We equip a group of rehabilitation clinics, where adults relearn to walk after a stroke or spinal injury.
We need a lower-limb rehabilitation exoskeleton: a battery-powered frame that moves the wearer's hips and knees while a therapist walks behind.

1. Quantity: about 50 a year. It is a premium product; fit and safety come before price.
2. Wearers are 160 to 190 cm tall and weigh up to 100 kg. They balance on crutches, so nothing may stand more than 100 mm beyond the hip on either side.
3. Fit: hip joint to knee 390 to 470 mm, knee to underside of shoe 440 to 550 mm, hip breadth 330 to 400 mm, shoes up to 300 mm long. One therapist must reset lengths and breadth between patients without tools.
4. Movement: hip 95° forward and 15° back; knee straight to 100°; ankle 10° up and 20° down. A limp foot must not drop during the swing.
5. Each hip and knee gives 40 N m continuously and 100 N m for 2 s. Hips reach 120°/s, knees 150°/s.
6. The therapist needs a hold for each hand and a stop within reach of either. After a stop or a power failure the joints must hold, even if the software has failed. Staff must then be able to free them by hand.
7. Mass: 25 kg with batteries.
8. Four hours of use on a charge. It must not walk while charging.
9. It carries our therapy tablet, 210 x 125 x 8 mm, readable from behind, and offers five muscle-stimulation outputs.
10. It is used indoors, sweated on and wiped down daily. Moving joints must not trap fingers. It will be assessed to IEC 80601-2-78.
11. Our technicians must be able to remove one leg without opening the electronics.

# The design

## Loads from a frame beside the leg

Wearer and robot together put about 1.25 kN on one foot at each step. The frame runs outside the leg, so the foot's middle lies 121.5 mm inside the frame's plane. That gives 1.25 kN x 121.5 mm = 152 N m sideways at the knee; I use 170 N m to allow for sway. At the pelvis, 1 kN on the midline acts 256 mm from the hip frame, which gives 256 N m. Each drive adds 100 N m in the walking plane. A seated wearer loads each side of the pelvis with 500 N.

## Four choices that set the layout

| Question | Alternative | At the brief's limits | Chosen |
|---|---|---|---|
| Hip and knee drive | Motor, brake and strain-wave reducer stacked on the joint | 41 + 26 + about 30 mm, and about 30 mm for link and bearing: 127 mm, where 100 is allowed | Motor and ball screw along the thigh, turning the joint by rods and a crank |
| Leg length | Friction clamp | One side of the thigh takes 3.8 kN; an M6 lever pulling 3 kN, at friction 0.2 on two faces, holds 1.2 kN | Pins or teeth every 5 mm, held in by cam levers |
| Ankle | A third drive | Over 0.8 kg of bought drive parts per leg, at its far end | Spring and stops |
| Back | 4 mm plate alone | 200 N m bends even a solid one, 254 mm wide, by about 12° in every 100 mm | Plate with an upright on each edge |

## Turning a screw into 100 N m

A 50 mm frameless motor gives 0.42 N m continuously and 1.05 N m for 2 s. A 44:16 belt, a screw of 4 mm lead and a 42 mm crank reduce it by 116 to 183:1, depending on the angle.

- **Torque** is least at full hip flexion and at full knee extension. At 85 % efficiency, 0.42 x 116 x 0.85 = 41 N m, and the peak is 103 N m.
- **Speed** is least where the ratio is highest: 4,600 / 183 = 25 rpm, or 151°/s.
- **Screw:** the least effective lever is 26.9 mm, so 100 N m needs 3.7 kN. The screw is rated at 6 kN.
- **Belt:** 1.05 N m on a 7.64 mm pitch radius pulls 137 N, against 240 N.
- **Rail:** at full hip extension the rods lean 36° and push the nut sideways with 2.1 kN. The guide is rated at 3.72 kN.
- **Joint bearings:** two needle bearings stand 31 mm apart. 170 N m / 31 mm, plus 1.87 kN from a rod, makes 7.35 kN on one; it bears 13.9 kN.

The crank is forked and straddles the screw, so the housing is only 63 mm thick at the knee. Steel pins stop hip extension and knee flexion 1.5° past the range. The opposite ends meet a rubber buffer at the nut.

## Lengths that can't slip

The hip plates end in slotted tongues that slide in grooves of the knee plates. 170 N m over the 54 mm between the tongues, plus half the weight, puts 3.8 kN on one. Four 3 mm dowels carry it at 3,800 / 28.3 = 134 MPa. In the shank, a flanged bar runs in a T-slot, and a block with four teeth locks it. Pins and teeth reach deeper than the cam's stroke, so a lever knocked open doesn't release the leg; it must also be unscrewed.

## Pelvis and foot

Slides in a 60 x 40 x 5 mm tube set the hip width. Each hip arm can tilt from 0.2° out, all but upright, to 4° in on a 12 mm pin; 3° out would put the thigh lever about 110 mm beside the hip joint. A thrust screw 50 mm above the pin holds the angle: 256 N m / 50 mm = 5.1 kN.

At the ankle, foot, shoe and sole weigh about 2.8 kg, some 80 mm ahead of the axis: 2.2 N m. A spring pushing with about 100 N at 22 mm balances that.

## Pieces for fifty robots a year

At this volume I cut, mill and print, and keep moulds to the cushions.

| Pieces | Material | Process | What it asks of the shape |
|---|---|---|---|
| Hip plates, back plate, uprights | 7075-T6 | Laser; fits reamed | Flat outlines |
| Knee plates, levers, hip arms, shanks, bulkheads | 7075-T6 | Milling | Pocket corners that a cutter can make |
| Connecting rods | Stainless 304 | Laser, reamed eyes | One thickness |
| Pivot and crank pins | 42CrMo4 | Turning | Round steps |
| Rear covers | 5052-H32 | Laser and bend | One bend radius |
| Bands, arm covers, back case | PA12 | Powder printing | Thin walls; pegs and bosses built in |
| Cuff shells, corset wings | ABS sheet | Cut and hot-formed | Single curvature |
| Straps and pads | Fabric | Cut and sewn | Flat blanks |

## Power, stops and cables

Two 25.55 V, 5.7 Ah packs lie in the back, and each feeds its own leg. Both handle stops are in series in the supply that holds the leg relays and the four brakes. Pressing either cuts the drives and the stimulator and drops the brakes without software. A brake of 1 N m holds 1 x 116 = 116 N m at the joint before friction, which helps it; one of 0.8 N m would hold only 93 of the drive's 100. A knob through the rear cover releases it by hand. With the charger plugged in, that supply can't be switched on.

Leg cables run inside the pelvis and past the hip in a groove of the lever. Between the two thigh housings the cable makes an outside loop, because the thigh slides 120 mm; a screwed jaw grips it at each end.

## Building it and taking a leg off

In each drive, rail, nut carrier, rods and screw come first, and the bulkhead with motor and drive board goes on over the screw's end. Belt, front plate and lever follow, and the side plates close over the pivot. The thigh halves slide together, then shank, foot and cuffs go on. Each leg goes on its pelvic slide, and the slides go into the tube with their cables ahead of them. Packs, covers and straps come last. For service, the outer arm cover comes off, a plug pair is parted where the slide stands out of the tube, the leg cable's ties on slide and hip arm are cut, and taking the screws and sleeves out of the hip lever's neck frees the leg.

## Check against the brief

| Need | Verdict |
|---|---|
| 1. 50 a year, premium | Processes suit the volume; not costed |
| 2. Wearer of 100 kg | Sized by calculation; to be tested; the back slides 60 mm, marked for 160 to 190 cm, to be tried on wearers |
| 2. 100 mm beside the hip | Missed in part: about 90 mm from the hip joint with the leg upright, at the closed thigh lever; the tilt ends 0.2° out, which takes 0.2 x 20 / 3 = 1.3 of the 10 mm to spare, where 1° would take 7; but from the side wings it is 107 mm even without cushions, as under hip breadth |
| 3. Leg lengths | Met: 370 to 490 mm, and 410 to 580 mm to the shoe |
| 3. Hip breadth | Missed in part: 314 to 454 mm clear at the joints, but the cushions above them leave 360 mm at most before they give, so wide hips are to be tested; the side wings must be reshaped along with thinner cushions, since even bare wings lie 51 mm inside the leg's middle plane and the thigh lever reaches 56 mm outside it, 107 mm where 100 is allowed; the shape is still to be worked out |
| 3. Shoes | Met: 300 mm from heel loop to toe, with none to spare |
| 3. No tools | Met: levers set lengths and width; below 390 and 350 mm of width smaller thigh cuffs go on, and each pair comes on hoops and bolts of its own, which the cuff's cam lever clamps, since bare cuffs would have to be screwed on |
| 4. Movement | Met: hip 108° and 21°, knee -2° to 112°, ankle 15° and 25° |
| 4. Limp foot | The spring balances its weight; what the swing adds is to be worked out, then tested |
| 5. Torque | 41 and 103 N m by calculation at the worst angle; the margin rests on 85 % efficiency, so torque and heating are to be tested; below 40 / (0.42 x 116) = 82 % it takes a stronger motor |
| 5. Speed | Missed at the knees on a flat pack: 151°/s at 24 V falls to about 151 x 21 / 24 = 132°/s at 3 V a cell, where 150 is needed; their motors need a faster winding, to be worked out with its current; hips to be tested |
| 6. Holds, stop and release | Stop and release provided; to hold the drives' 100 N m without friction takes 100 / 116 = 0.86 N m, and the brakes give 1 N m; holding to be tested |
| 7. 25 kg | Missed: about 28.8 kg estimated |
| 8. Four hours | To be tested: 291 Wh allows 73 W on average, and the brakes take 32 W of it; the drives' average draw, and so the packs' size, is to be worked out |
| 8. No walking on charge | Provided by the supply interlock; to be tested |
| 9. Tablet and five outputs | Outputs met: five sockets, five channels; the tablet faces rearward, but its printed pocket, 210.2 x 125.2 x 8 mm, has no play in thickness and must be deepened |
| 10. Fingers, wiping, standard | Missed in part: a shutter closes the knee slot ahead of the lever, but behind it a finger can be caught, and at the hip on both sides; a rigid hip shutter would strike the ball screw, so these gaps need flexible covers that clear the leg cable, not yet designed; the wedge between ankle head and foot bracket can also catch a finger and needs a guard; the case lid's open vents and the cloth-faced pads let wet in, and need shields and wipeable facings; all to be tested |
| 11. Leg removal | Provided, with the electronics case shut; to be tested |

The excess mass is the price of four full drives, each with a brake, and of lengths locked by metal. The soles carry it, so I ask the clinics: is 28.8 kg, plus what the missing covers add, acceptable? Back height, hip tilt and foot angle also need a key; the clinics must say whether these are reset between patients, which would take levers. The cable loop at the thigh is exposed and can be caught. It needs a cover that lengthens with the thigh, still to be worked out.

The model below doesn't yet have the reshaped side wings, the slot covers, the ankle guard, the vent shields, the wipeable facings, the deeper tablet pocket, the faster knee motors and the cable cover. They hold up its release.

design.py (build123d, millimetres) builds the pieces and their assembly, and ends with product, the parts list, where each made piece names the folder of its shop programs. Its other words: bodies: what moves as one, the first standing still; joins: how the copies of a body hold; joints: a tree, each at 0 in the pose drawn; stops: copies that meet at the end of a range; loops: pins that close a linkage; couples: gears, screws, belts and cables; springs: their two ends; order: each copy with the way it comes from, and how far; show: about six seconds of the product at work; slings: cloth or cord fast to two bodies; carries: the load of its use; yearly: how many are made in a year; spec: the ratings, loads, sizes and flows of such a product; drives: what moves each axis; balances: it walks, flies, swims or balances; harnesses: wires and cables with their ends, holds and runs, cut to length. Part 1 of 5:

FILE: design.py
"""Lower-limb rehabilitation exoskeleton, seated. Ball screws drive hips and knees through rods and levers."""
import functools
import math
from collections import defaultdict

from build123d import *

X, Y, Z = Vector(1, 0, 0), Vector(0, 1, 0), Vector(0, 0, 1)
UP, DOWN = (Align.CENTER, Align.CENTER, Align.MIN), (Align.CENTER, Align.CENTER, Align.MAX)

# ---- Settings, ranges and pose. x is the wearer's left, y rearward.
PELVIS, PELVIS_RANGE = 450, (320, 460)
THIGH, THIGH_RANGE = 450, (370, 490)
SHANK, SHANK_RANGE = 490, (420, 590)  # knee to sole
HIP_ANGLE, HIP_RANGE = 82, (-21, 108)
KNEE_ANGLE, KNEE_RANGE = 88, (-2, 112)
DORSAL, PLANTAR, EVERSION = 15, 25, 5
TILT_RANGE, BACK_RANGE = (-0.2, 4), (-20, 40)  # upright, the tilt screw just clears its slot's end
ANKLE_HEIGHT = 107
LEG_X = PELVIS / 2 + 31
SHANK_ANGLE = KNEE_ANGLE - HIP_ANGLE
HIP_HEIGHT = ANKLE_HEIGHT + (SHANK - ANKLE_HEIGHT) * math.cos(math.radians(SHANK_ANGLE)) + THIGH * math.cos(math.radians(HIP_ANGLE))

# ---- Drive housing. Origin on the joint's axis, z toward the middle of the thigh.
INNER, PLATE, KNEE_PLATE, SCALE_STRIP = 25, 4, 6.5, 1.5  # INNER: half the room between the side plates
FRONT, FRONT_T, FRONT_RIB = -72, 6, (11, 10)
END_Y, END_R, BAND_T = -8, 64, 2.5
PLATE_REAR, REBATE_Y = -5, -21
LENGTH = {"hip": 180, "knee": 189}
SKIRT = {"hip": 34, "knee": 50}  # where the rear cover begins
COVER_SHORT, COVER_T, COVER_Y = 8, 1.2, -13
COVER_SCREWS = {"hip": (58, 100, 148), "knee": (58, 100, 122)}
EDGE_Y, EDGE_SCREWS = -67, (15, 65, 115)
TONGUE_Y, TONGUE_W, TONGUE_PLAY, CLAMP_Y, TIE_SCREW_Y, CLAMP_PAD = -47, 28, 0.1, -53.5, -45, (14, 11, 6)
STEP, THIGH_LOCK, THIGH_LOCK_AT, LOCK_PIN, LOCK_PIN_Y, LOCK_PINS, PIN_REACH, PIN_LIFT = 5, (18, 24, 8), (-51, 138.5), (3, 10), -46, 4, 3, 3.5  # the length lock
PIN_HOLE, LOCK_PIN_SEAT = LOCK_PIN[0] + 0.1, LOCK_PIN[0] - 0.02
CAM_PIVOT = 11  # over a cam lever's seat
SLOT_W, ROUND_NECK, SQUARE_NECK = 6.4, 6, 10.3  # adjusting slots: width, and the length that a bolt takes beyond its travel
SPACER_T, SPACER_REAR, SPACER_SCREW_X = 12, -24, 17
PEG_R, PEG_D, PEG_ANGLES = 59, 3, (195, 270, 345)
CAP_SCREW = 6  # from the cover's end
GLAND, GLAND_SLOPE, CABLE_BORE, LEG_CABLE, CAN_CABLE = (-17, 32), 50, 6, 6.5, 2.6
JAW_Y, JAW_DEPTH, JAW_GAP, JAW_T, JAW_SCREWS = (11, 43), 8.7, 0.5, 3, ((15.5, -4.8), (38, -4.8))  # the gland's clamp
GUARD, GUARD_SCREWS = (12.5, -22, 28, -18, 40), ((-15, -10), (-15, 12), (3, 30))  # thickness, y and z extent
HIP_SEAM = (-62, GUARD[3])  # the line over the guard

# ---- Drive
CRANK, ROD, ROD_T, EYE_R = 42, 56, 5, 10
CRANK_PIN, PIN_SEAT, PIN_HEAD, ROD_BUSH, DOWEL_PRESS = 12, (10, 7.8), (15, 3.5), 14, 0.04  # journal, then diameter and length
CRANK_LEAD = {"hip": 74, "knee": 132}  # angle from the crank to the lever's neck
HUB_R, HUB_W, HUB_BOSS, FORK_GAP, FORK_FLOOR = 20, 30, 30, 14, 25
NECK_T, NECK_W, NECK_END, NECK_BOLTS, SCALLOP, SCALLOP_AT = 22, 32, 112, (82, 102), (40, 13), (-28.5, -62)
NECK_SLEEVE, CABLE_GROOVES = (10, 6.2, 43.8), ((31, 75, 6.5), (60, 94, 4))  # grooves: from, to and depth
SHUTTER_R, SHUTTER_T, SHUTTER_ARC, SHUTTER_FOOT, SHUTTER_SCREWS, SHUTTER_PLAY = 57, 2.5, (105, 125), (31, 4), (36, 45), 0.6  # arcs ahead of the neck: walls, rim
PIVOT_D, PIVOT_BEARING, THRUST_WASHER, THRUST_BEARING, MOTOR_BEARING = 12, (12, 24, 16), (30, 12.2, 1.5), (10, 26, 8), (8, 19, 6)
PIVOT_SEAT, CIRCLIP_T, CIRCLIP_GROOVE = PIVOT_BEARING[1] - 0.02, 1.2, (25.2, 1.3)  # the seat is N7
HUB_PLAY, PIVOT_X = 0.2, INNER - THRUST_WASHER[2] - PIVOT_BEARING[2]  # PIVOT_X: where the inner rings begin
CIRCLIP_X = PIVOT_X - HUB_PLAY - CIRCLIP_T
SCREW_Y, SCREW_D, LEAD, THREAD, SCREW_END, SCREW_TOP, KEY = -36.5, 12, 4, 125, 8, 167, (2, 12)
NUT_D, NUT_BODY, NUT_FLANGE, NUT_BOLT_X, NUT_SEAT, BUFFER_T = 22, 26, (44, 28, 8), 16, 32.5, 2
RAIL, RAIL_FROM, RAIL_PITCH, CARRIAGE, CARRIAGE_HOLES = (12, 8, 155), -20, 25, (27, 13, 45), (20, 20)
BULKHEAD, BULKHEAD_T, BULKHEAD_REAR, SHELF_T, BULKHEAD_SCREWS = 128, 16, -9, 4, (-27, -14)
STOP_D, STOP_END, STOP_R, OVERRUN = 10, 6, 47, 1.5  # the stop pin behind the neck; OVERRUN: degrees past the range
THRUST_SEAT, THRUST_BORE, RETAINER_T, RETAINER_NIP, RETAINER_SCREW_X = BULKHEAD + 2, 21, 4, 0.4, 18
BELT_PITCH, BELT_TEETH, BELT_W, TEETH, CENTRES, PULLEY_Z, PULLEY_FACE = 3, 72, 12, (44, 16), 61.5, 149, 13  # GT3 216-3MGT-12
SHAFT_END, SHAFT_FLAT, SHAFT_TOP, CROSS_PIN, CROSS_PIN_Z = 6, 2.5, 169, (2, 12), 165.7
MOTOR_D, MOTOR_L, MOTOR_WALL, MOTOR_PCD, MOTOR_TURN = 54, 41, 7, 36, 45
STATOR_D, STATOR_BORE, STACK, STACK_TOP, ROTOR_BORE = 50, 35, 14, -12.5, 26
MOTOR_CAP_D, MOTOR_CAP_T, MOTOR_CAP_SCREWS = 51, 8, (-15, 105, 225)
BRAKE_D, BRAKE_L, BRAKE_PCD, BRAKE_SCREWS, RELEASE_D, RELEASE_Z = 46, 26, 40, (15, 135, 255), 14, 85
BRIDGE_Y, BRIDGE_T, BRIDGE_FROM, BRIDGE_SCREW_X, BRIDGE_PIN_Z, BRIDGE_LAND, THERMAL_FROM, THERMAL_T = -21, 6, 38, 7, 64, (1.5, 12), 72, 1
DRIVE_BOARD, DRIVE_BOARD_Z, BOARD_T = (48, 90), 82, 1.6
DRIVE_BOARD_HOLES, MOTOR_PEGS = ((-19.5, -5), (19.5, -5), (0, 40.5), (0, -38.5)), (8.02, -21.3)  # the pegs are those of a Mega-Fit socket
READER_SCREWS = ((11, -26), (11, 26))
MOTOR_Y = SCREW_Y + CENTRES
BULKHEAD_MID, BULKHEAD_TOP = BULKHEAD + BULKHEAD_T / 2, BULKHEAD + BULKHEAD_T
THRUST_TOP, MOTOR_Z = THRUST_SEAT + 2 * THRUST_BEARING[2], BULKHEAD_TOP - SHELF_T
RAIL_SCREWS = range(RAIL_FROM + RAIL_PITCH, RAIL_FROM + RAIL[2], RAIL_PITCH)
CLAMPS = (BULKHEAD_MID, LENGTH["knee"] - SPACER_T / 2)

# ---- Shank. Its own frame leans inward about a point of the knee lever's neck.
LEAN, LEAN_AT = 1, 90
SHANK_TOP, SHANK_END, SHANK_W, SHANK_IN, SHANK_OUT, SHANK_WEB = 20, -210, 44, -22, 13, -5
SHANK_COVER, SHANK_COVER_AT, SHANK_COVER_HOLES = (SHANK_W, 46, 1.5), (0, -7), (37.5, 39)
SHANK_POCKETS = ((-90, 60, 7), (-78, 36, 14))  # middle, length and depth
BAR_W, BAR_T, BAR_FLANGE, BAR_X, BAR_TOP, BAR_END, SHANK_CLAMP = 30, 18, (36, 4.9), -30.5, -52, -297, -168
BAR_FACE, BAR_CHANNEL, BAR_SEAT, BAR_SCREWS = BAR_X + BAR_T, (15, 7), 6, ((0, -264), (0, -279))  # BAR_SEAT: its depth in the ankle head
BAR_FLOOR = BAR_FACE - BAR_CHANNEL[1]
GROOVE, LOCK, LOCK_FLANGE, LOCK_TEETH, LOCK_LIFT = (14.6, 2.5, 2.2), (12, 26), (26, 34, 3), 4, 3  # the length lock

# ---- Ankle and foot. Origin on the ankle axis.
ANKLE_X, ANKLE_PIN, ANKLE_PIN_L, FORK_HALF, ANKLE_COVER_T = -55.5, 12, 32, 11.1, 4
HEAD_HALF, HEAD_TOP, ANKLE_SCREWS = 27, 45, ((-21, 39), (21, 39), (-21, 7), (21, 7))
ROCKER_T, ROCKER_R, HORN_FRONT, HORN_TOP, SPRING_Z, DORSAL_Z, DORSAL_SCREW = 20, 13, 5, 32, 22, 25, (10, 25)
LUG_HALF, LUG_END, EVERSION_Z, EVERSION_SCREW_Z, SOCKET_HALF, SOCKET_TOP, SOCKET_OUT = 11, -52, -31, -46, 20, -22, 18
SPRING = {"wire": 1.8, "outer": 10.5, "active_coils": 14.5, "free_length": 53, "fitted_length": 46}  # 2.2 N m holds a limp foot level
SPRING_BORE, SPRING_SEAT, SPRING_SHIFT, SPRING_CAP_L = 11, 1.5, 1.7, 23
TREAD_T, SOLE_T, SOLE_HALF, BALL_OUT, HEEL, TOE, SOLE_X = 4, 6, 56, 62, 72, -232, -66  # BALL_OUT: the outer edge at the ball of the foot
SOLE_TOP = TREAD_T + SOLE_T - ANKLE_HEIGHT
STRUT_X, BRACKET_FOOT, BRACKET_SCREWS = (-6, 7), (-100, -14), [(12.5, y) for y in (-93, -69, -45, -21)]
STRUT_PANEL, STRUT_PANEL_AT, STRUT_SLOPE, STRUT_SLOT = (26, 17, 1.5), (-31, -70.5), 47, (18, 6.4)
CUP_HALF, CUP_T, CUP_SCREW_Y, LOOP_W, LOOP_RIVET_Y, LOOP_RIVET_Z = 54, 4, (-50, 10), 38, 27, (32, 43, 54)
CUP_SCREWS = [(side * (CUP_HALF - CUP_T / 2), y) for side in (1, -1) for y in CUP_SCREW_Y]
EAR_T, EAR_SCREWS = 2, (-8, 8)
FOOT_STRAPS = {"Instep": (-25, 22, 45, 88, 62), "Toe": (-138, 16, 25, 46, 48)}  # rivet y and z, lean, arch height, pad width
STRAP_SPANS = {"Instep": (-CUP_HALF, CUP_HALF), "Toe": (-SOLE_HALF - EAR_T, BALL_OUT + EAR_T)}

# ---- Cuffs: outer radius, corner radii, height, strap spacing, pad width, hoop's offset from the middle.
# Each robot comes with three pairs of thigh cuffs, each on hoops and bolts of its own. The large pair is fitted, and serves from a pelvis of 390, the medium one from 350, the small one from 320.
THIGH_CUFFS = {"Thigh": (84, 66, 40), "Medium thigh": (74, 56, 34), "Small thigh": (64, 46, 28)}
CUFFS = {name: (*radii, 136, 80, 56, 17) for name, radii in THIGH_CUFFS.items()} | {"Shin": (66, 50, 30, 114, 72, 42, 30)}
CUFF_AT = {"Thigh": (-133, -30, 150), "Shin": (-108, 10, -84)}
CALF_RELIEF, RELIEF_R = 14, 4  # depth and corner radius, in the edges of the shin cuff's back
CUFF_TRAVEL, SHIN_INWARD, CUFF_BOLT_Y, CUFF_SPACER = {"Thigh": 50, "Shin": 40}, (-5, 25), -22.5, (9, 54)
HOOP_W, HOOP_T, HOOP_SCREW, SHELL_T, LINER_T, PAD_T, LADDER_W, LADDER_T, BUCKLE_BASE = 20, 12, 10, 3, 8, 5, 22, 2, 5.5
SADDLE_W, SADDLE_T, SADDLE_WRAP = 24, 4, 65
HOOP_Z = {name: CUFF_AT[name][2] + CUFFS[name][6] for name in CUFF_AT}

# ---- Pelvis and back. Origin between the hips.
BEAM, BEAM_WALL, BEAM_Y, BEAM_Z, BEAM_WINDOW = (280, 40, 60), 5, 203, 60, (206, 16)
BEAM_SCREWS = [(x, BEAM_Z + z) for x in (-110, -90, 0, 90, 110) for z in (-16, 16)]
SLIDE, SLIDE_W, SLIDE_H, CHANNEL_DEPTH, PELVIS_CLAMP = (70, 285), 29.7, 49.7, 18, 104
SLIDE_TIES, LEG_PLUG_X = (120, 196), 158
ARM_T, ARM_SLOPE, ARM_FROM, ARM_CHEEKS = 30, 48, 72, (-22, 31)
TILT_Z, TILT_PIN, TILT_LUG, TILT_SCREWS, TILT_LEVER, TENON, THRUST_SCREW = 26, (12, 28), (11, 16), (43, 60), 50, (14, 71.5, 83.3), (10, 16)  # tenon: length, from z, to z
HANDLE_X, HANDLE_D, HANDLE_WALL, HANDLE_L, HANDLE_LEAN, FOOT_T, FOOT_SCREWS = 250, 22, 1.5, 158, 8, 5, ((-20, -8), (-20, 8), (20, 8))
GRIP_D, GRIP_FROM, GRIP_L, HEAD = 32, 32, 108, (34, 56, 56)
POD_X, POD_Y, POD_Z, POD_R, POD_NOSE, POD_WALL = (214, 250, 296), 180, 62, 60, (92, 66, 40), 2.5  # POD_X: inner face, seam, outer face
POD_SCREWS, POD_CAP_SCREW, POD_BOLT = ((110, 74), (150, 26)), 30, 8.5
BACK_Y, BACK_T, BACK_HALF, BACK_FROM, BACK_TOP = 179, 4, 120, 30, 462
UPRIGHT_T, UPRIGHT_RING, UPRIGHT_WAIST, UPRIGHT_TIP, UPRIGHT_SCREWS = 6, 8, (19, 172), 12, range(114, 451, 48)  # waist: depth and height
UPPER_HALF, UPPER_FROM, UPPER_TOP, UPPER_CLAMPS = 108, 290, 560, (345, 440)
CHEEK_X, CHEEK_SCREWS, TABLET, TABLET_TOP, TABLET_SLOPE, TABLET_KEYS = 96, (549, 495), (210, 125, 8), (198, 558), 50, (36, 52, 78)
CASE_Y, CASE_DEPTH, CASE_FROM, CASE_WALL = BACK_Y + BACK_T, 44.5, 90, 2.5
CASE_HOLE = 4.8  # ISO 273 coarse for M4
LID_T, LID_SCREWS, CASE_SCREWS = 1, [(x, z) for x in (-113, 113) for z in (98, 308, 454)], ((-60, 215), (60, 215))
PACK, PACK_AT = (70, 39, 135), (70, 389)
MAIN_BOARD, MAIN_BOARD_AT, MAIN_HOLES, LEG_SOCKET, LEG_PEGS = (176, 96), (191.5, 258), (83, 43), (20, -41.4), 12.6  # Mini-Fit sockets
COMPUTER, COMPUTER_AT, COMPUTER_HOLES = (30, 65), (0, 394), (23, 58)
STIMULATOR, STIMULATOR_AT, STIMULATOR_HOLES = (70, 50), (0, 128), (62, 42)
SOCKET_Y, SOCKETS, POWER_Z, CHARGE_Z, INDICATOR = 214, range(189, 274, 21), 280, 240, (60, 270)
SOCKET_PANEL, PANEL_Z, PANEL_SCREW, CASE_SEAM = (20, 124), (SOCKETS[0] + SOCKETS[-1]) / 2, 57, 297
LUMBAR_Y, LUMBAR_Z, LUMBAR_HALF, LUMBAR_SCREWS = 164, 168, 90, [(x, z) for x in (-60, 60) for z in (72, 263)]
WING_X, WING_Y, WING_R, WING_FRONT, WING_Z, WING_RIVETS = 208, 173, 70, -95, (36, 85, 215, 264), ((-24, 88), (4, 79), (4, 92))
BRACKET_T, BRACKET_NOSE, COLLAR_L, COLLAR_WALL, BAND_Y, BAND_Z, BAND_SCREWS = 6, (-34, 76, 100), 13, 6, 30, 82, (-8, 8)
STRAP_X, STRAP_Z, STRAP_W, STRAP_T, STRAP_END_X, STRAP_END_W = 62, 445, 62, 4, 125, 50
WEBBING_T, PLY_GAP, WEBBING_W, WAIST_W, CHEST_W, BUCKLE_BAR, LOCK_BARS, CHEST_BARS = 1.5, 0.5, 25, 40, 20, 4, 12, 40  # BARS: from one bar of a buckle to the other
WAIST_Z, SEAT_Z, SEAT_LOCK_Z, SEAT_PAD, WEBBING_RIVETS = 182, -74, 42, (260, 130), (10, 26)
HEM, STITCH, QUILT = 5, (1, 0.2), 35  # stitch lines: from the edge, width and depth, spacing

PITCH = {3: 0.5, 4: 0.7, 5: 0.8, 6: 1, 8: 1.25, 10: 1.5}
CLEAR = {3: 3.4, 4: 4.5, 5: 5.5, 6: 6.6, 8: 9}
PILOT, RIVET_HOLE, WASHER_T, STRAP_WASHER, RIVET_WASHER, CAM_WASHER = 2.3, 4.2, 1.6, (15, 5.3, 1.2), (12, 4.3, 1), (17, 6.4, 3)


# ======================================================================== Features
def facing(way, *points):
    """Places whose z points along way, out of the face that the points lie on."""
    return [Location(Plane(point, z_dir=way)) for point in points]


def polar(radius, degrees, centre=(0, 0)):
    return centre[0] + radius * math.cos(math.radians(degrees)), centre[1] + radius * math.sin(math.radians(degrees))


def corners_of(centre, spacing):
    return [(centre[0] + a * spacing[0] / 2, centre[1] + b * spacing[1] / 2) for a in (-1, 1) for b in (-1, 1)]


def outline(*corners, mode=Mode.ADD):
    """A closed outline in the current sketch; a corner's third number is its radius."""
    face = Face(Wire.make_polygon([corner[:2] for corner in corners]))
    for x, y, *radius in corners:
        if radius:
            face = face.fillet_2d(radius[0], [face.vertices().sort_by_distance((x, y, 0))[0]])
    add(face, mode=mode)


def block(xs, ys, zs, mode=Mode.ADD):
    with Locations((min(xs), min(ys), min(zs))):
        Box(*(abs(b - a) for a, b in (xs, ys, zs)), align=Align.MIN, mode=mode)


def boss(d, height, places):
    with Locations(*places):
        Cylinder(d / 2, height, align=UP)


def drilled(d, depth, places):
    with Locations(*places):
        Cylinder(d / 2, depth, align=DOWN, mode=Mode.SUBTRACT)


def tapped(size, depth, places):
    """A blind thread, with three pitches of pilot hole under it."""
    drilled(size, depth, places)
    drilled(size - PITCH[size], depth + 3 * PITCH[size], places)


def bored(d, depth, places, lead_in=0.5):
    """A hole with a 90 degree chamfer at its mouth."""
    drilled(d, depth, places)
    with Locations(*places):
        Cone(d / 2, d / 2 + lead_in, lead_in, align=DOWN, mode=Mode.SUBTRACT)


def countersunk(size, depth, places):
    bored(CLEAR[size], depth, places, (2.24 * size - CLEAR[size]) / 2)  # ISO 10642


class Strip:
    """Sheet that is folded along parallel lines. Its underside follows the corners (x, y, radius) in XY, moved to the right by offset;
    the material lies to the right of that path, and its width runs along Z. In the blank, x runs along the path and y is Z."""

    def __init__(self, thickness, *corners, offset=0):
        self.thickness, self.flats, self.bends = thickness, [], []
        points = [Vector(corner[:2]) for corner in corners]
        ways = [(b - a).normalized() for a, b in zip(points, points[1:])]
        turns = [math.atan2(b.cross(a).Z, a.dot(b)) for a, b in zip(ways, ways[1:])]
        setbacks = [0, *(corner[2] * math.tan(abs(turn) / 2) for corner, turn in zip(corners[1:], turns)), 0]
        run = 0
        for k, way in enumerate(ways):
            length = (points[k + 1] - points[k]).length - setbacks[k] - setbacks[k + 1]
            if length > 1e-6:
                start = points[k] + way * setbacks[k] + way.cross(Z) * offset
                self.flats.append((run, run + length, Plane(start - way * run, way, way.cross(Z))))
                run += length
            if k < len(turns):
                inside = corners[k + 1][2] + (-offset - thickness if turns[k] > 0 else offset)
                earlier = self.bends.pop()[0] if length <= 1e-6 else 0
                self.bends.append((earlier + math.degrees(turns[k]), inside))
                run += abs(turns[k]) * (inside + thickness / 2)
        self.length = run

    def middle(self, flat):
        return (self.flats[flat][0] + self.flats[flat][1]) / 2

    def at(self, run, across=0, height=0):
        """The place on the folded piece of a point of the blank."""
        return next(Location(plane) for start, end, plane in self.flats if run <= end + 1e-6) * Pos(run, across, height)

    def fold(self, blank, layer=None, mode=Mode.ADD):
        """Adds the folded blank to the current part, or only a layer of it, between two heights over the underside."""
        def between(start, end):
            return (blank & Face(Wire.make_polygon([(start, -999), (end, -999), (end, 999), (start, 999)]))).faces()

        low, high = layer or (0, self.thickness)
        lengths = [Solid.extrude(plane.offset(low) * face, plane.z_dir * (high - low)) for start, end, plane in self.flats for face in between(start, end)]
        for (angle, inside), (_, start, plane), (end, _, _) in zip(self.bends, self.flats, self.flats[1:]):
            axis = Axis(plane.from_local_coords((start, 0, inside + self.thickness if angle > 0 else -inside)), Z * -angle)
            for span in (face.bounding_box() for face in between(start, end)):
                section = [(start, span.min.Y, low), (start, span.max.Y, low), (start, span.max.Y, high), (start, span.min.Y, high)]
                lengths.append(Solid.revolve(plane * Face(Wire.make_polygon(section)), abs(angle), axis))
        add(lengths[0].fuse(*lengths[1:], tol=1e-4), mode=mode)


def hem(blank):
    """The line of stitches along a cloth blank's bound edge."""
    edge = blank.face().outer_wire()
    return Sketch() + (Face(edge.offset_2d(STITCH[0] / 2 - HEM)) - Face(edge.offset_2d(-STITCH[0] / 2 - HEM)))


# ======================================================================== Drive housings
def side_outline(joint):
    """The round end of a side plate, and its straight part ahead of the motor."""
    with Locations((END_Y, 0)):
        Circle(END_R)
    outline((22, SKIRT[joint], 4), (END_R, SKIRT[joint]), (END_R, 2 * END_R), (22, 2 * END_R), mode=Mode.SUBTRACT)
    outline((FRONT, 0), (PLATE_REAR, 0), (PLATE_REAR, LENGTH[joint], 3), (FRONT, LENGTH[joint]))


def stop_place(joint):
    """The steel pin that the back of the lever's neck meets just past its range. The other end of the range is the nut's buffer, out of the fingers' reach."""
    return polar(STOP_R, neck_range(joint)[1] - 90 + OVERRUN + math.degrees(math.asin((NECK_W + STOP_D) / 2 / STOP_R)))


def side_holes(joint, face):
    """The holes that hip and knee plates share; face is the x of the plate's outside."""
    drilled(PIVOT_D, face, facing(X, (face, 0, 0)))
    countersunk(3, face, facing(X, *[(face, EDGE_Y, z) for z in EDGE_SCREWS], *[(face, *at) for at in READER_SCREWS]))
    countersunk(4, face, facing(X, (INNER + PLATE, BULKHEAD_SCREWS[1], BULKHEAD_MID)))
    drilled(3, face, facing(X, *[(face, COVER_Y, z) for z in COVER_SCREWS[joint]]))
    drilled(STOP_END, face, facing(X, (face, *stop_place(joint))))
    drilled(PIN_HOLE, face, facing(X, (face, BRIDGE_Y + BRIDGE_T / 2, BRIDGE_PIN_Z)))
    drilled(PEG_D + 0.2, face, facing(X, *[(face, *polar(PEG_R, a, (END_Y, 0))) for a in PEG_ANGLES]))


THIGH_TICKS = [setting - LENGTH["knee"] for setting in range(THIGH_RANGE[0] + STEP, THIGH_RANGE[1] + 1, STEP)]
LOCK_PIN_Z = [THIGH_LOCK_AT[1] + (k - (LOCK_PINS - 1) / 2) * STEP for k in range(LOCK_PINS)]
THIGH_HOLES = [setting - LOCK_PIN_Z[-1] for setting in range(THIGH_RANGE[0], THIGH_RANGE[1] + LOCK_PINS * STEP, STEP)]


def make_hip_plate(mirrored=False):
    """Side plate of the hip drive. Its slotted tongue slides in the knee plate and carries the thigh scale, with a hole for every step along its middle."""
    face, shortest, longest = INNER + PLATE, THIGH_RANGE[0] - CLAMPS[1], THIGH_RANGE[1] - CLAMPS[0]
    front, rear, tip = TONGUE_Y - TONGUE_W / 2, TONGUE_Y + TONGUE_W / 2, longest + 11
    with BuildPart() as plate:
        with BuildSketch(Plane.YZ.offset(INNER)):
            side_outline("hip")
            outline((front, 0), (rear, 0), (rear, tip, 5), (front, tip, 5))
            with Locations((CLAMP_Y, (shortest + longest) / 2)):
                SlotOverall(longest - shortest + ROUND_NECK, SLOT_W, rotation=90, mode=Mode.SUBTRACT)
        extrude(amount=PLATE)
        side_holes("hip", face)
        drilled(CLEAR[6], PLATE, facing(X, *[(face, TIE_SCREW_Y, z) for z in (BULKHEAD_MID, LENGTH["hip"] - SPACER_T / 2)]))
        drilled(3, PLATE, facing(X, *[(face, *at) for at in GUARD_SCREWS]))
        drilled(PIN_HOLE, PLATE, facing(X, *[(face, LOCK_PIN_Y, z) for z in THIGH_HOLES]))
        block((face - 0.3, face), (-0.15, 0.15), HIP_SEAM, Mode.SUBTRACT)
        with Locations(*[(face, rear - 5, z) for z in THIGH_TICKS]):
            Box(0.6, 6, 0.3, mode=Mode.SUBTRACT)
        if mirrored:
            mirror(about=Plane.YZ, mode=Mode.REPLACE)
    return plate.part


def make_knee_plate(mirrored=False):
    """Side plate of the knee drive: grooved inside for the tongue, rebated outside for the cover."""
    face, end = INNER + KNEE_PLATE, LENGTH["knee"]
    top, groove = face + SCALE_STRIP, TONGUE_W / 2 + 0.2
    with BuildPart() as plate:
        with BuildSketch(Plane.YZ.offset(INNER)) as shape:
            side_outline("knee")
            fillet(shape.vertices().sort_by_distance((PLATE_REAR, END_R, 0))[0], 4)
        extrude(amount=KNEE_PLATE)
        with BuildSketch(Plane.YZ.offset(INNER + PLATE)):  # rebate, round the seat of the cuff's clamp
            low, high = HOOP_Z["Thigh"] - 8, HOOP_Z["Thigh"] + 8
            outline((REBATE_Y, SKIRT["knee"] - 2, 4), (END_R, SKIRT["knee"] - 2), (END_R, low), (REBATE_Y, low, 4))
            outline((REBATE_Y, high, 4), (END_R, high), (END_R, end), (REBATE_Y, end))
        extrude(amount=PLATE, mode=Mode.SUBTRACT)
        with BuildSketch(Plane.YZ.offset(face)):  # raised strip; the gap in it keys the thigh hoop
            outline((-62, 73, 6), (-32, 73, 6), (-32, end), (-62, end))
            with Locations((TONGUE_Y, HOOP_Z["Thigh"])):
                Rectangle(2 * TONGUE_W, HOOP_W + 0.3, mode=Mode.SUBTRACT)
        extrude(amount=SCALE_STRIP)
        with BuildSketch(Plane.YZ.offset(INNER)):
            outline((TONGUE_Y - groove, 4, 4), (TONGUE_Y + groove, 4, 4), (TONGUE_Y + groove, end), (TONGUE_Y - groove, end))
        extrude(amount=PLATE + 0.3, mode=Mode.SUBTRACT)
        with BuildSketch(Plane.YZ.offset(INNER)):  # lightening pockets
            outline((-60, -3, 4), (-19, -3, 4), (-14, -15, 8), (2, -20, 4), (2, -53, 4), (-13, -51, 8), (-20, -43, 8), (-38, -45, 8), (-56, -25, 20))
            outline((-28, 14, 4), (-15, 14, 8), (2, 20, 4), (2, 44, 4), (-28, 44, 4))
        extrude(amount=KNEE_PLATE - PLATE, mode=Mode.SUBTRACT)
        with BuildSketch(Plane.YZ.offset(INNER)):  # lock pad and clamp pad reach the tongue through these windows
            with Locations(THIGH_LOCK_AT):
                RectangleRounded(THIGH_LOCK[0] + 0.1, THIGH_LOCK[1] + 0.1, 3.3)
            with Locations((CLAMP_Y, CLAMPS[1] - (CLAMP_PAD[1] + 1) / 2)):
                RectangleRounded(CLAMP_PAD[0] + 0.6, 2 * CLAMP_PAD[1], 3.3, align=(Align.CENTER, Align.MIN))
        extrude(amount=top, mode=Mode.SUBTRACT)
        side_holes("knee", face)
        drilled(19, KNEE_PLATE - PLATE, facing(X, (face, 0, 0)))
        countersunk(4, KNEE_PLATE, facing(X, (face, BULKHEAD_SCREWS[0], BULKHEAD_MID)))
        bored(CLEAR[6], face, facing(X, (face, CUFF_BOLT_Y, HOOP_Z["Thigh"])), 1.2)
        drilled(CUFF_SPACER[0] + 0.2, CUFF_SPACER[1] / 2 - INNER, facing(-X, (INNER, CUFF_BOLT_Y, HOOP_Z["Thigh"])))
        drilled(PEG_D + 0.2, top, facing(X, *[(top, -38, z) for z in range(82, 147, 8)]))  # sight holes
        if mirrored:
            mirror(about=Plane.YZ, mode=Mode.REPLACE)
    return plate.part


def make_front_plate(joint):
    """A shallow channel that carries the rail. Bulkhead and spacer key into the gaps of its ribs."""
    end, floor = LENGTH[joint], FRONT + FRONT_T
    with BuildPart() as plate:
        block((-INNER, INNER), (FRONT, floor), (0, end))
        for side in (1, -1):
            for span in ((0, BULKHEAD - 0.05), (BULKHEAD_TOP + 0.05, end - SPACER_T - 0.05)):
                block((side * (INNER - FRONT_RIB[0]), side * INNER), (floor, FRONT + FRONT_RIB[1]), span)
            with BuildSketch(Plane.XZ.offset(-floor)):  # lightening groove beside the rail
                with Locations((side * 10.3, 72)):
                    SlotOverall(104, 6.6, rotation=90)
            extrude(amount=3.5, mode=Mode.SUBTRACT)
            tapped(3, 7, facing(X * side, *[(side * INNER, EDGE_Y, z) for z in EDGE_SCREWS]))
            countersunk(3, FRONT_T, facing(-Y, (side * SPACER_SCREW_X, FRONT, end - SPACER_T / 2)))
        countersunk(3, FRONT_T, facing(-Y, *[(0, FRONT, z) for z in RAIL_SCREWS]))
    return plate.part


def make_end_spacer(joint):
    """The hip's ties the side plates. The knee's is narrower, so that the tongues slide over it."""
    floor, half = FRONT + FRONT_T, INNER - TONGUE_PLAY * (joint == "knee")
    with BuildPart() as spacer:
        with BuildSketch():
            outline((-half, floor), (half, floor), (half, SPACER_REAR), (-half, SPACER_REAR))
        extrude(amount=SPACER_T / 2, both=True)
        with BuildSketch(Plane.XY.offset(-SPACER_T / 2)):  # lightening pocket
            with Locations((0, SPACER_REAR - 3)):
                RectangleRounded(*((44, 17) if joint == "knee" else (19, 35)), 6.5, align=(Align.CENTER, Align.MAX))
        extrude(amount=SPACER_T - 2, mode=Mode.SUBTRACT)
        screws = facing(-Y, *[(side * SPACER_SCREW_X, floor, 0) for side in (1, -1)])
        tapped(3, 7, screws)
        if joint == "knee":
            drilled(6.2, 2 * half, facing(X, (half, CLAMP_Y, 0)))
            drilled(3 - PITCH[3], CLAMP_Y - floor, screws)  # the pilot holes run into the cam rod's
        else:
            tapped(6, 9.5, facing(X, (half, TIE_SCREW_Y, 0)) + facing(-X, (-half, TIE_SCREW_Y, 0)))
    return spacer.part


def make_bulkhead(joint):
    """Holds the screw's thrust bearings, and the motor on a slotted shelf that tensions the belt. The knee's is relieved for the tongues"""
    floor = FRONT + FRONT_T
    with BuildPart() as bulkhead:
        with BuildSketch(Plane.XY.offset(BULKHEAD)):
            edge = TONGUE_Y + TONGUE_W / 2
            flank = [(INNER - TONGUE_PLAY, floor), (INNER - TONGUE_PLAY, edge + 1), (INNER, edge + 3)] if joint == "knee" else [(INNER, floor)]
            side = [(9, floor + 8.3, 3.3), (9, floor), *flank, (INNER, MOTOR_Y + 22, 22)]
            outline(*side, *[(-x, *rest) for x, *rest in side[::-1]])
            with Locations((0, MOTOR_Y)):
                Circle(6.5, mode=Mode.SUBTRACT)
                with PolarLocations(MOTOR_PCD / 2, 4, MOTOR_TURN, rotate=False):
                    SlotOverall(5, CLEAR[3], rotation=90, mode=Mode.SUBTRACT)
            with Locations((-INNER, 1)):  # cable way
                RectangleRounded(18, 13, 4, mode=Mode.SUBTRACT)
        extrude(amount=BULKHEAD_T)
        block((-INNER, INNER), (BULKHEAD_REAR, END_R), (BULKHEAD, MOTOR_Z), Mode.SUBTRACT)
        bored(THRUST_BEARING[1], BULKHEAD_TOP - THRUST_SEAT, facing(Z, (0, SCREW_Y, BULKHEAD_TOP)))
        drilled(THRUST_BORE, BULKHEAD_T, facing(Z, (0, SCREW_Y, BULKHEAD_TOP)))
        if joint == "knee":
            drilled(6.2, 2 * INNER, facing(X, (INNER, CLAMP_Y, BULKHEAD_MID)))
        for side in (1, -1):
            if joint == "hip":
                tapped(6, 9.5, facing(X * side, (side * INNER, TIE_SCREW_Y, BULKHEAD_MID)))
            tapped(4, 9, facing(X * side, *[(side * INNER, y, BULKHEAD_MID) for y in BULKHEAD_SCREWS[joint == "hip":]]))
            tapped(4, 9, facing(Z, (side * RETAINER_SCREW_X, SCREW_Y, BULKHEAD_TOP)))
            drilled(CLEAR[3], BULKHEAD_T, facing(Z, (side * BRIDGE_SCREW_X, BRIDGE_Y + BRIDGE_T / 2, BULKHEAD_TOP)))
    return bulkhead.part


def make_bearing_retainer():
    """Its recess bears on the outer rings, and it stays clear of the bulkhead, so that the screws always nip them. Origin on the screw's axis"""
    with BuildPart() as retainer:
        with BuildSketch():
            outline((-23.5, 15, 10), (-23.5, -10, 8), (-12, -24, 8), (12, -24, 8), (23.5, -10, 8), (23.5, 15, 10))
            Circle(THRUST_BORE / 2, mode=Mode.SUBTRACT)
        extrude(amount=RETAINER_T)
        drilled(THRUST_BEARING[1] + 0.3, THRUST_TOP - BULKHEAD_TOP - RETAINER_NIP, facing(-Z, (0, 0, 0)))
        countersunk(4, RETAINER_T, facing(Z, *[(side * RETAINER_SCREW_X, 0, RETAINER_T) for side in (1, -1)]))
    return retainer.part


def make_nut_buffer():
    """The ball nut's flange meets it just past full hip flexion or knee extension"""
    with BuildPart() as buffer:
        with BuildSketch():
            SlotOverall(*NUT_FLANGE[:2])
            Circle(THRUST_BORE / 2, mode=Mode.SUBTRACT)
        extrude(amount=BUFFER_T)
    return buffer.part


def make_board_bridge():
    """Carries the drive board from end to end and leads its heat to the bulkhead. Each bus socket stands between a screwed boss and a land,
    and two dowels pass the push of a plug to the side plates"""
    half, face, middle, (land, land_length) = DRIVE_BOARD[0] / 2, BRIDGE_Y + BRIDGE_T, BRIDGE_Y + BRIDGE_T / 2, BRIDGE_LAND
    holes = [(x, face + THERMAL_T, DRIVE_BOARD_Z + z) for x, z in DRIVE_BOARD_HOLES]
    with BuildPart() as bridge:
        block((-half, half), (BRIDGE_Y, face), (BRIDGE_FROM, BULKHEAD))
        with BuildSketch(Plane.XZ.offset(-face)):  # room for the sockets' pins
            edge = [(half - land, BRIDGE_FROM), (half - land, 58, 3.3), (11, 58, 3), (11, THERMAL_FROM - 1, 3.3)]
            outline(*edge, *[(-x, *rest) for x, *rest in edge[::-1]])
        extrude(amount=2.5, mode=Mode.SUBTRACT)
        with BuildSketch(Plane.XZ.offset(-BRIDGE_Y)):  # lightening pocket
            with Locations((0, 98)):
                RectangleRounded(38, 32, 6.5)
        extrude(amount=-3.5, mode=Mode.SUBTRACT)
        boss(6.5, BRIDGE_T, facing(-Y, holes[-1]))
        for side in (1, -1):
            block((side * (half - land), side * half), (face, face + THERMAL_T), (BRIDGE_FROM, BRIDGE_FROM + land_length))
            tapped(3, 10, facing(Z, (side * BRIDGE_SCREW_X, middle, BULKHEAD)))
            drilled(LOCK_PIN_SEAT, LOCK_PIN[1] - PIN_REACH - INNER + half, facing(X * side, (side * half, middle, BRIDGE_PIN_Z)))
        drilled(3, BRIDGE_T + THERMAL_T, facing(Y, *holes))
    return bridge.part


def make_thermal_pad():
    half, low, high = DRIVE_BOARD[0] / 2, THERMAL_FROM - DRIVE_BOARD_Z, DRIVE_BOARD[1] / 2
    with BuildPart() as pad:
        with BuildSketch():
            outline((-half, low, 2), (half, low, 2), (half, high, 2), (-half, high, 2))
            with Locations(*DRIVE_BOARD_HOLES[:-1]):
                Circle(CLEAR[3] / 2, mode=Mode.SUBTRACT)
        extrude(amount=THERMAL_T)
    return pad.part


def make_drive_board():
    with BuildPart() as board:
        with BuildSketch():
            RectangleRounded(*DRIVE_BOARD, 2)
            with Locations(*DRIVE_BOARD_HOLES):
                Circle(1.6, mode=Mode.SUBTRACT)
            with Locations(MOTOR_PEGS, (-MOTOR_PEGS[0], MOTOR_PEGS[1])):
                Circle(1.5, mode=Mode.SUBTRACT)
        extrude(amount=BOARD_T)
    return board.part


def make_nut_carrier():
    """Joins ball nut, carriage and rods. Origin on the screw's axis at the rod pins, over the carriage's middle"""
    half, wing, base, rear, low = HUB_W / 2, NUT_FLANGE[0] / 2, FRONT + FRONT_T + CARRIAGE[1] - SCREW_Y, NUT_FLANGE[1] / 2, -14.5
    holes = [(x, rear, z) for x, z in CARRIAGE_SCREWS]
    with BuildPart() as carrier:
        with BuildSketch(Plane.XZ.offset(-rear)):
            outline((-half, low, 2), (half, low, 2), (half, 18, 5.5), (wing, 18), (wing, NUT_SEAT), (-wing, NUT_SEAT), (-wing, 18), (-half, 18, 5.5))
        extrude(amount=rear - base)
        bored(NUT_D, NUT_BODY + 0.3, facing(Z, (0, 0, NUT_SEAT)))
        drilled(SCREW_D + 1, NUT_SEAT - low, facing(Z, (0, 0, NUT_SEAT)))
        drilled(CLEAR[3], rear - base, facing(Y, *holes))
        drilled(5.8, rear - base - 3, facing(Y, *holes))
        for side in (1, -1):
            bored(PIN_SEAT[0], half, facing(X * side, (side * half, 0, 0)), 0.3)
            tapped(5, 10, facing(Z, (side * NUT_BOLT_X, 0, NUT_SEAT)))
    return carrier.part


def make_crank_pin():
    """Pressed into a reamed seat; 1.8 kN bend it with 50 MPa. The side plate keeps it from creeping out, and the thread takes a puller"""
    (seat, depth), (head, height), journal = PIN_SEAT, PIN_HEAD, ROD_T + 0.4
    r, running, top = (seat + DOWEL_PRESS) / 2, (CRANK_PIN - 0.02) / 2, journal + height
    with BuildPart() as pin:
        with BuildSketch(Plane.XZ):
            outline((0, -depth), (r - 0.4, -depth), (r, 0.4 - depth), (r, 0), (running, 0), (running, journal),
                    (head / 2, journal), (head / 2, top - 1), (head / 2 - 1, top), (0, top))
        revolve(axis=Axis.Z)
        tapped(5, 6, facing(Z, (0, 0, top)))
    return pin.part


def make_connecting_rod():
    with BuildPart() as rod:
        with BuildSketch() as shape:
            with Locations((ROD / 2, 0)):
                Rectangle(ROD, 10)
            with Locations((0, 0), (ROD, 0)):
                Circle(EYE_R)
            fillet(shape.vertices().filter_by(lambda v: abs(v.Y) > 1), 8)
        extrude(amount=ROD_T)
        bored(ROD_BUSH, ROD_T, facing(Z, (0, 0, ROD_T), (ROD, 0, ROD_T)), 0.3)
    return rod.part


def make_lever(joint):
    """The joint's output: a forked crank along -z that straddles the ball screw, and a neck that the next link is bolted to.
    The hub fills the housing's width: 170 N m sideways and the rods put 7.3 kN on a needle bearing that bears 13.9."""
    neck, half, end = Rot(CRANK_LEAD[joint], 0, 0), HUB_W / 2, INNER - THRUST_WASHER[2] - HUB_PLAY
    with BuildPart() as lever:
        with BuildSketch(Plane.YZ) as crank:
            Circle(HUB_R)
            with Locations((0, -CRANK)):
                Circle(EYE_R)
            flank = math.degrees(math.asin((HUB_R - EYE_R) / CRANK))
            outline(polar(HUB_R, -flank), polar(HUB_R, 180 + flank), polar(EYE_R, 180 + flank, (0, -CRANK)), polar(EYE_R, -flank, (0, -CRANK)))
        extrude(amount=half, both=True)
        with BuildSketch(Plane.YZ) as shape:
            add(crank.sketch_local)
            RectangleRounded(NECK_W, NECK_END, 6, rotation=CRANK_LEAD[joint], align=(Align.CENTER, Align.MAX))
            flank_line = Axis((*polar(HUB_R, -flank), 0), (*polar(1, -90 - flank), 0))
            neck_line = Axis((*polar(NECK_W / 2, CRANK_LEAD[joint] - 180), 0), (*polar(1, CRANK_LEAD[joint] - 90), 0))
            corner = flank_line.intersect(neck_line)
            outline((0, 0), tuple(corner + flank_line.direction * 12)[:2], (corner.X, corner.Y, 5.5), tuple(corner + neck_line.direction * 12)[:2])
            fillet(shape.vertices().sort_by_distance((*polar(HUB_R, CRANK_LEAD[joint] - 37), 0))[0], 5.5)
        extrude(amount=NECK_T / 2, both=True)
        block((-FORK_GAP / 2, FORK_GAP / 2), (-16, 16), (-FORK_FLOOR, -2 * CRANK), Mode.SUBTRACT)
        boss(HUB_BOSS - 0.06, 2 * end, facing(X, (-end, 0, 0)))
        bored(NECK_SLEEVE[0], NECK_W, [neck * place for place in facing(-Y, *[(0, -NECK_W / 2, -r) for r in NECK_BOLTS])])
        for side in (1, -1):
            bored(PIN_SEAT[0], half, facing(X * side, (side * half, 0, -CRANK)), 0.3)
            bored(PIVOT_SEAT, 2 * end, facing(X * side, (side * end, 0, 0)))
            drilled(*CIRCLIP_GROOVE, facing(-X * side, (side * CIRCLIP_X, 0, 0)))  # DIN 472
        if joint == "hip":  # the leg cable passes the band in one of these grooves
            for start, stop, depth in CABLE_GROOVES:
                with BuildSketch(*[Plane(neck * Location(Plane.YZ.offset(side * NECK_T / 2))) for side in (1, -1)]):
                    with Locations((6, -(start + stop) / 2)):
                        RectangleRounded(10, stop - start, 4.5)
                extrude(amount=depth, both=True, mode=Mode.SUBTRACT)
            drilled(*SCALLOP, [neck * facing(X, (SCALLOP[1] / 2, *SCALLOP_AT))[0]])  # clears the rail's end in full flexion
        else:
            tapped(3, 7, [neck * place for place in facing(-Y, *[(0, -NECK_W / 2, -r) for r in SHUTTER_SCREWS])])
    return lever.part


def make_neck_sleeve():
    """Two dowel a lever to its clevis, in reamed holes: 170 N m sideways shear each with 88 MPa and press the cheeks with 73. The screws in them only clamp"""
    return make_sleeve(NECK_SLEEVE[0] - 0.02, *NECK_SLEEVE[1:])


def make_knee_shutter():
    """Turns with the lever and keeps the band's slot shut ahead of the neck. Origin on the knee axis, the neck along -z."""
    half, face, (foot_from, foot_t) = NECK_T / 2, -NECK_W / 2, SHUTTER_FOOT
    holes = facing(Y, *[(0, face - foot_t, -r) for r in SHUTTER_SCREWS])
    with BuildPart() as shutter:
        with BuildSketch(Plane.YZ):
            Circle(SHUTTER_R)
            outline((face, -foot_from), (face, -END_R), (-2 * END_R, -END_R), polar(2 * END_R, -90 - SHUTTER_ARC[0]), polar(36, -90 - SHUTTER_ARC[0]), (*polar(46, -156), 30), mode=Mode.INTERSECT)
        extrude(amount=half, both=True)
        with BuildSketch(Plane.YZ):  # hollow between its walls, where the ball screw's end passes
            Circle(SHUTTER_R - SHUTTER_T)
            with Locations((face - foot_t, 0)):
                Rectangle(END_R, 2 * END_R, align=(Align.MAX, Align.CENTER), mode=Mode.INTERSECT)
        extrude(amount=half - SHUTTER_T, both=True, mode=Mode.SUBTRACT)
        with BuildSketch(Plane.YZ):  # the rim runs on past the crank
            Circle(SHUTTER_R)
            Circle(SHUTTER_R - SHUTTER_T, mode=Mode.SUBTRACT)
            outline((0, 0), *[polar(2 * END_R, -90 - arc) for arc in SHUTTER_ARC], mode=Mode.INTERSECT)
        extrude(amount=half, both=True)
        drilled(6.2, SHUTTER_R, holes)
        drilled(CLEAR[3], foot_t, [hole * Pos(0, 0, foot_t) for hole in holes])
    return shutter.part


def make_pivot_pin():
    half = INNER + PLATE - 0.2
    with BuildPart() as pin:
        Cylinder((PIVOT_D - 0.02) / 2, 2 * half)
        chamfer(pin.edges().filter_by(GeomType.CIRCLE), 0.5)
        for side in (1, -1):
            tapped(6, 12, facing(Z * side, (0, 0, side * half)))
    return pin.part


def make_stop_pin():
    """Its shoulders are trapped between the side plates"""
    with BuildPart() as pin:
        Cylinder((STOP_END - 0.1) / 2, 2 * (INNER + PLATE - 0.3))
        Cylinder(STOP_D / 2, 2 * INNER - 0.2)
        chamfer([face.edge() for face in pin.faces().filter_by(Plane.XY) if not face.inner_wires()], 0.5)
    return pin.part


def make_clamp_pad(hole):
    """A cam lever's stud draws a plain pad and a tapped one onto the two tongues."""
    with BuildPart() as pad:
        with BuildSketch():
            RectangleRounded(*CLAMP_PAD[:2], 3.3)
        extrude(amount=CLAMP_PAD[2])
        Hole(hole / 2)
    return pad.part


def make_lock_pad(hole):
    """Its four dowels stand in a tongue's holes, and its ends bear in the knee plate's window: 3.8 kN shear the dowels with 134 MPa and press the holes with 106.
    They reach deeper than the cam's stroke, so they stay in until the lever is opened and unscrewed. Origin on the cam's rod"""
    with BuildPart() as pad:
        with BuildSketch():
            with Locations((THIGH_LOCK_AT[0] - CLAMP_Y, THIGH_LOCK_AT[1] - CLAMPS[0])):
                RectangleRounded(*THIGH_LOCK[:2], 3.5)
            Circle(hole / 2, mode=Mode.SUBTRACT)
            with Locations(*[(LOCK_PIN_Y - CLAMP_Y, z - CLAMPS[0]) for z in LOCK_PIN_Z]):
                Circle(LOCK_PIN_SEAT / 2, mode=Mode.SUBTRACT)
        extrude(amount=THIGH_LOCK[2] / 2, both=True)
    return pad.part


def make_sleeve(outer, bore, length, edge=0.3):
    with BuildPart() as sleeve:
        with BuildSketch():
            Circle(outer / 2)
            Circle(bore / 2, mode=Mode.SUBTRACT)
        extrude(amount=length)
        if edge:
            chamfer(sleeve.edges().filter_by(GeomType.CIRCLE).group_by(SortBy.RADIUS)[-1], edge)
    return sleeve.part


def make_bearing_spacer():
    return make_sleeve(15, PIVOT_D + 0.2, 2 * PIVOT_X)


def make_cuff_spacer():
    """Carries the cuff clamp's force from one side plate to the other"""
    return make_sleeve(CUFF_SPACER[0], CLEAR[6], CUFF_SPACER[1])


def cap_screw_places(d):
    return [Rot(0, 0, a) * facing(X, (d / 2, 0, MOTOR_CAP_T / 2 - MOTOR_L))[0] for a in MOTOR_CAP_SCREWS]


def make_motor_housing():
    """Origin in the mounting face, the shaft toward +z. The stator is bonded against the shoulder"""
    r, seat, stator, cap = MOTOR_D / 2, MOTOR_BEARING[1] / 2, (STATOR_D + 0.06) / 2, MOTOR_CAP_D / 2
    with BuildPart() as housing:
        with BuildSketch(Plane.XZ):
            outline((8, 0), (r - 0.5, 0), (r, -0.5), (r, -MOTOR_L), (cap + 0.4, -MOTOR_L), (cap, 0.4 - MOTOR_L), (cap, MOTOR_CAP_T - MOTOR_L),
                    (stator, MOTOR_CAP_T - MOTOR_L), (stator, STACK_TOP), (24.2, STACK_TOP), (24.2, -MOTOR_WALL),
                    (seat + 0.4, -MOTOR_WALL), (seat, 0.4 - MOTOR_WALL), (seat, -1), (8, -1))
        revolve(axis=Axis.Z)
        drilled(3, MOTOR_WALL, PolarLocations(MOTOR_PCD / 2, 4))
        drilled(CLEAR[3], 3, cap_screw_places(MOTOR_D))
        block((-4, 4), (-r, -20), (-MOTOR_L, 13 - MOTOR_L), Mode.SUBTRACT)  # way out for the leads
    return housing.part


def make_motor_cap():
    r, seat, top = (MOTOR_CAP_D - 0.04) / 2, MOTOR_BEARING[1] / 2, MOTOR_CAP_T - MOTOR_L
    with BuildPart() as cap:
        with BuildSketch(Plane.XZ):
            outline((8, -MOTOR_L), (r, -MOTOR_L), (r, top - 0.3), (r - 0.3, top), (seat + 0.4, top), (seat, top - 0.4),
                    (seat, top - MOTOR_BEARING[2] - 0.2), (8, top - MOTOR_BEARING[2] - 0.2))  # the rear bearing floats
        revolve(axis=Axis.Z)
        tapped(3, 6, cap_screw_places(2 * r))
        drilled(3, MOTOR_CAP_T, facing(Z, *[(*polar(BRAKE_PCD / 2, a), top) for a in BRAKE_SCREWS]))
    return cap.part


def make_rotor_shaft():
    """A cross pin drives the pulley, a flat the brake disc"""
    end, journal, drum = (SHAFT_END - 0.02) / 2, (MOTOR_BEARING[0] + 0.008) / 2, (ROTOR_BORE - 0.04) / 2  # the journals are m5
    top, pulley, rear, tail, stop = SHAFT_TOP - MOTOR_Z, PULLEY_Z - 1 - MOTOR_Z, MOTOR_CAP_T - MOTOR_L, -MOTOR_L - 11, STACK_TOP + 2
    with BuildPart() as shaft:
        with BuildSketch(Plane.XZ):
            outline((0, top), (end - 0.4, top), (end, top - 0.4), (end, pulley), (journal - 0.3, pulley), (journal, pulley - 0.3),
                    (journal, -MOTOR_WALL), (5.5, -MOTOR_WALL), (5.5, stop + 2), (14, stop + 2), (14, stop), (drum, stop),
                    (drum, stop - 17.5), (drum - 0.5, stop - 18), (5.5, stop - 18), (5.5, rear), (journal, rear),
                    (journal, 0.3 - MOTOR_L), (journal - 0.3, -MOTOR_L), (end, -MOTOR_L), (end, tail + 0.4), (end - 0.4, tail), (0, tail))
        revolve(axis=Axis.Z)
        drilled(CROSS_PIN[0], SHAFT_END, facing(X, (end, 0, CROSS_PIN_Z - MOTOR_Z)))
        drilled(5.5, 20, facing(Z, *[(*polar(8.8, 60 * k), stop + 2) for k in range(6)]))  # these lighten the drum
        block((SHAFT_FLAT, SHAFT_END), (-end, end), (tail, tail + 10), Mode.SUBTRACT)
    return shaft.part


COVER_R = INNER + PLATE
COVER_FRONT, COVER_REAR = REBATE_Y + 1.5, MOTOR_Y + COVER_R
COVER = Strip(COVER_T, (COVER_R, COVER_FRONT), (COVER_R, COVER_REAR, COVER_R), (-COVER_R, COVER_REAR, COVER_R), (-COVER_R, COVER_FRONT))

def make_rear_cover(joint):
    low, high = SKIRT[joint] + 0.2, LENGTH[joint] - COVER_SHORT
    holes = [(COVER_Y - COVER_FRONT, z) for z in COVER_SCREWS[joint]]
    with BuildPart() as cover:
        with BuildSketch(mode=Mode.PRIVATE) as blank:
            outline((0, low, 3), (COVER.length, low, 3), (COVER.length, high, 2), (0, high, 2))
            with Locations(*holes, *[(COVER.length - run, z) for run, z in holes]):
                Circle(CLEAR[3] / 2, mode=Mode.SUBTRACT)
            if joint == "knee":  # notches for the seat of the cuff's clamp
                with Locations((0, HOOP_Z["Thigh"]), (COVER.length, HOOP_Z["Thigh"])):
                    RectangleRounded(32, 19, 1, mode=Mode.SUBTRACT)
        COVER.fold(blank.sketch)
        drilled(CLEAR[3], 4, facing(Y, (0, COVER_REAR + 2, high - CAP_SCREW)))
        drilled(RELEASE_D, 6, facing(Y, (0, COVER_REAR + 2, RELEASE_Z)))  # for the brake's release knob
    return cover.part


def cover_outline(front, grow, mode=Mode.ADD):
    """The inside of the rear cover as seen along the thigh, grown by so much."""
    r = COVER_R + grow
    half_round = Edge.make_three_point_arc((r, MOTOR_Y), (0, MOTOR_Y + r), (-r, MOTOR_Y))
    add(Face(Wire([half_round, *Wire.make_polygon([(-r, MOTOR_Y), (-r, front), (r, front), (r, MOTOR_Y)], close=False).edges()])), mode=mode)


def neck_range(joint):
    """How far the lever's neck swings, from -z toward the rear."""
    return KNEE_RANGE if joint == "knee" else (ARM_SLOPE - HIP_RANGE[1], ARM_SLOPE - HIP_RANGE[0])
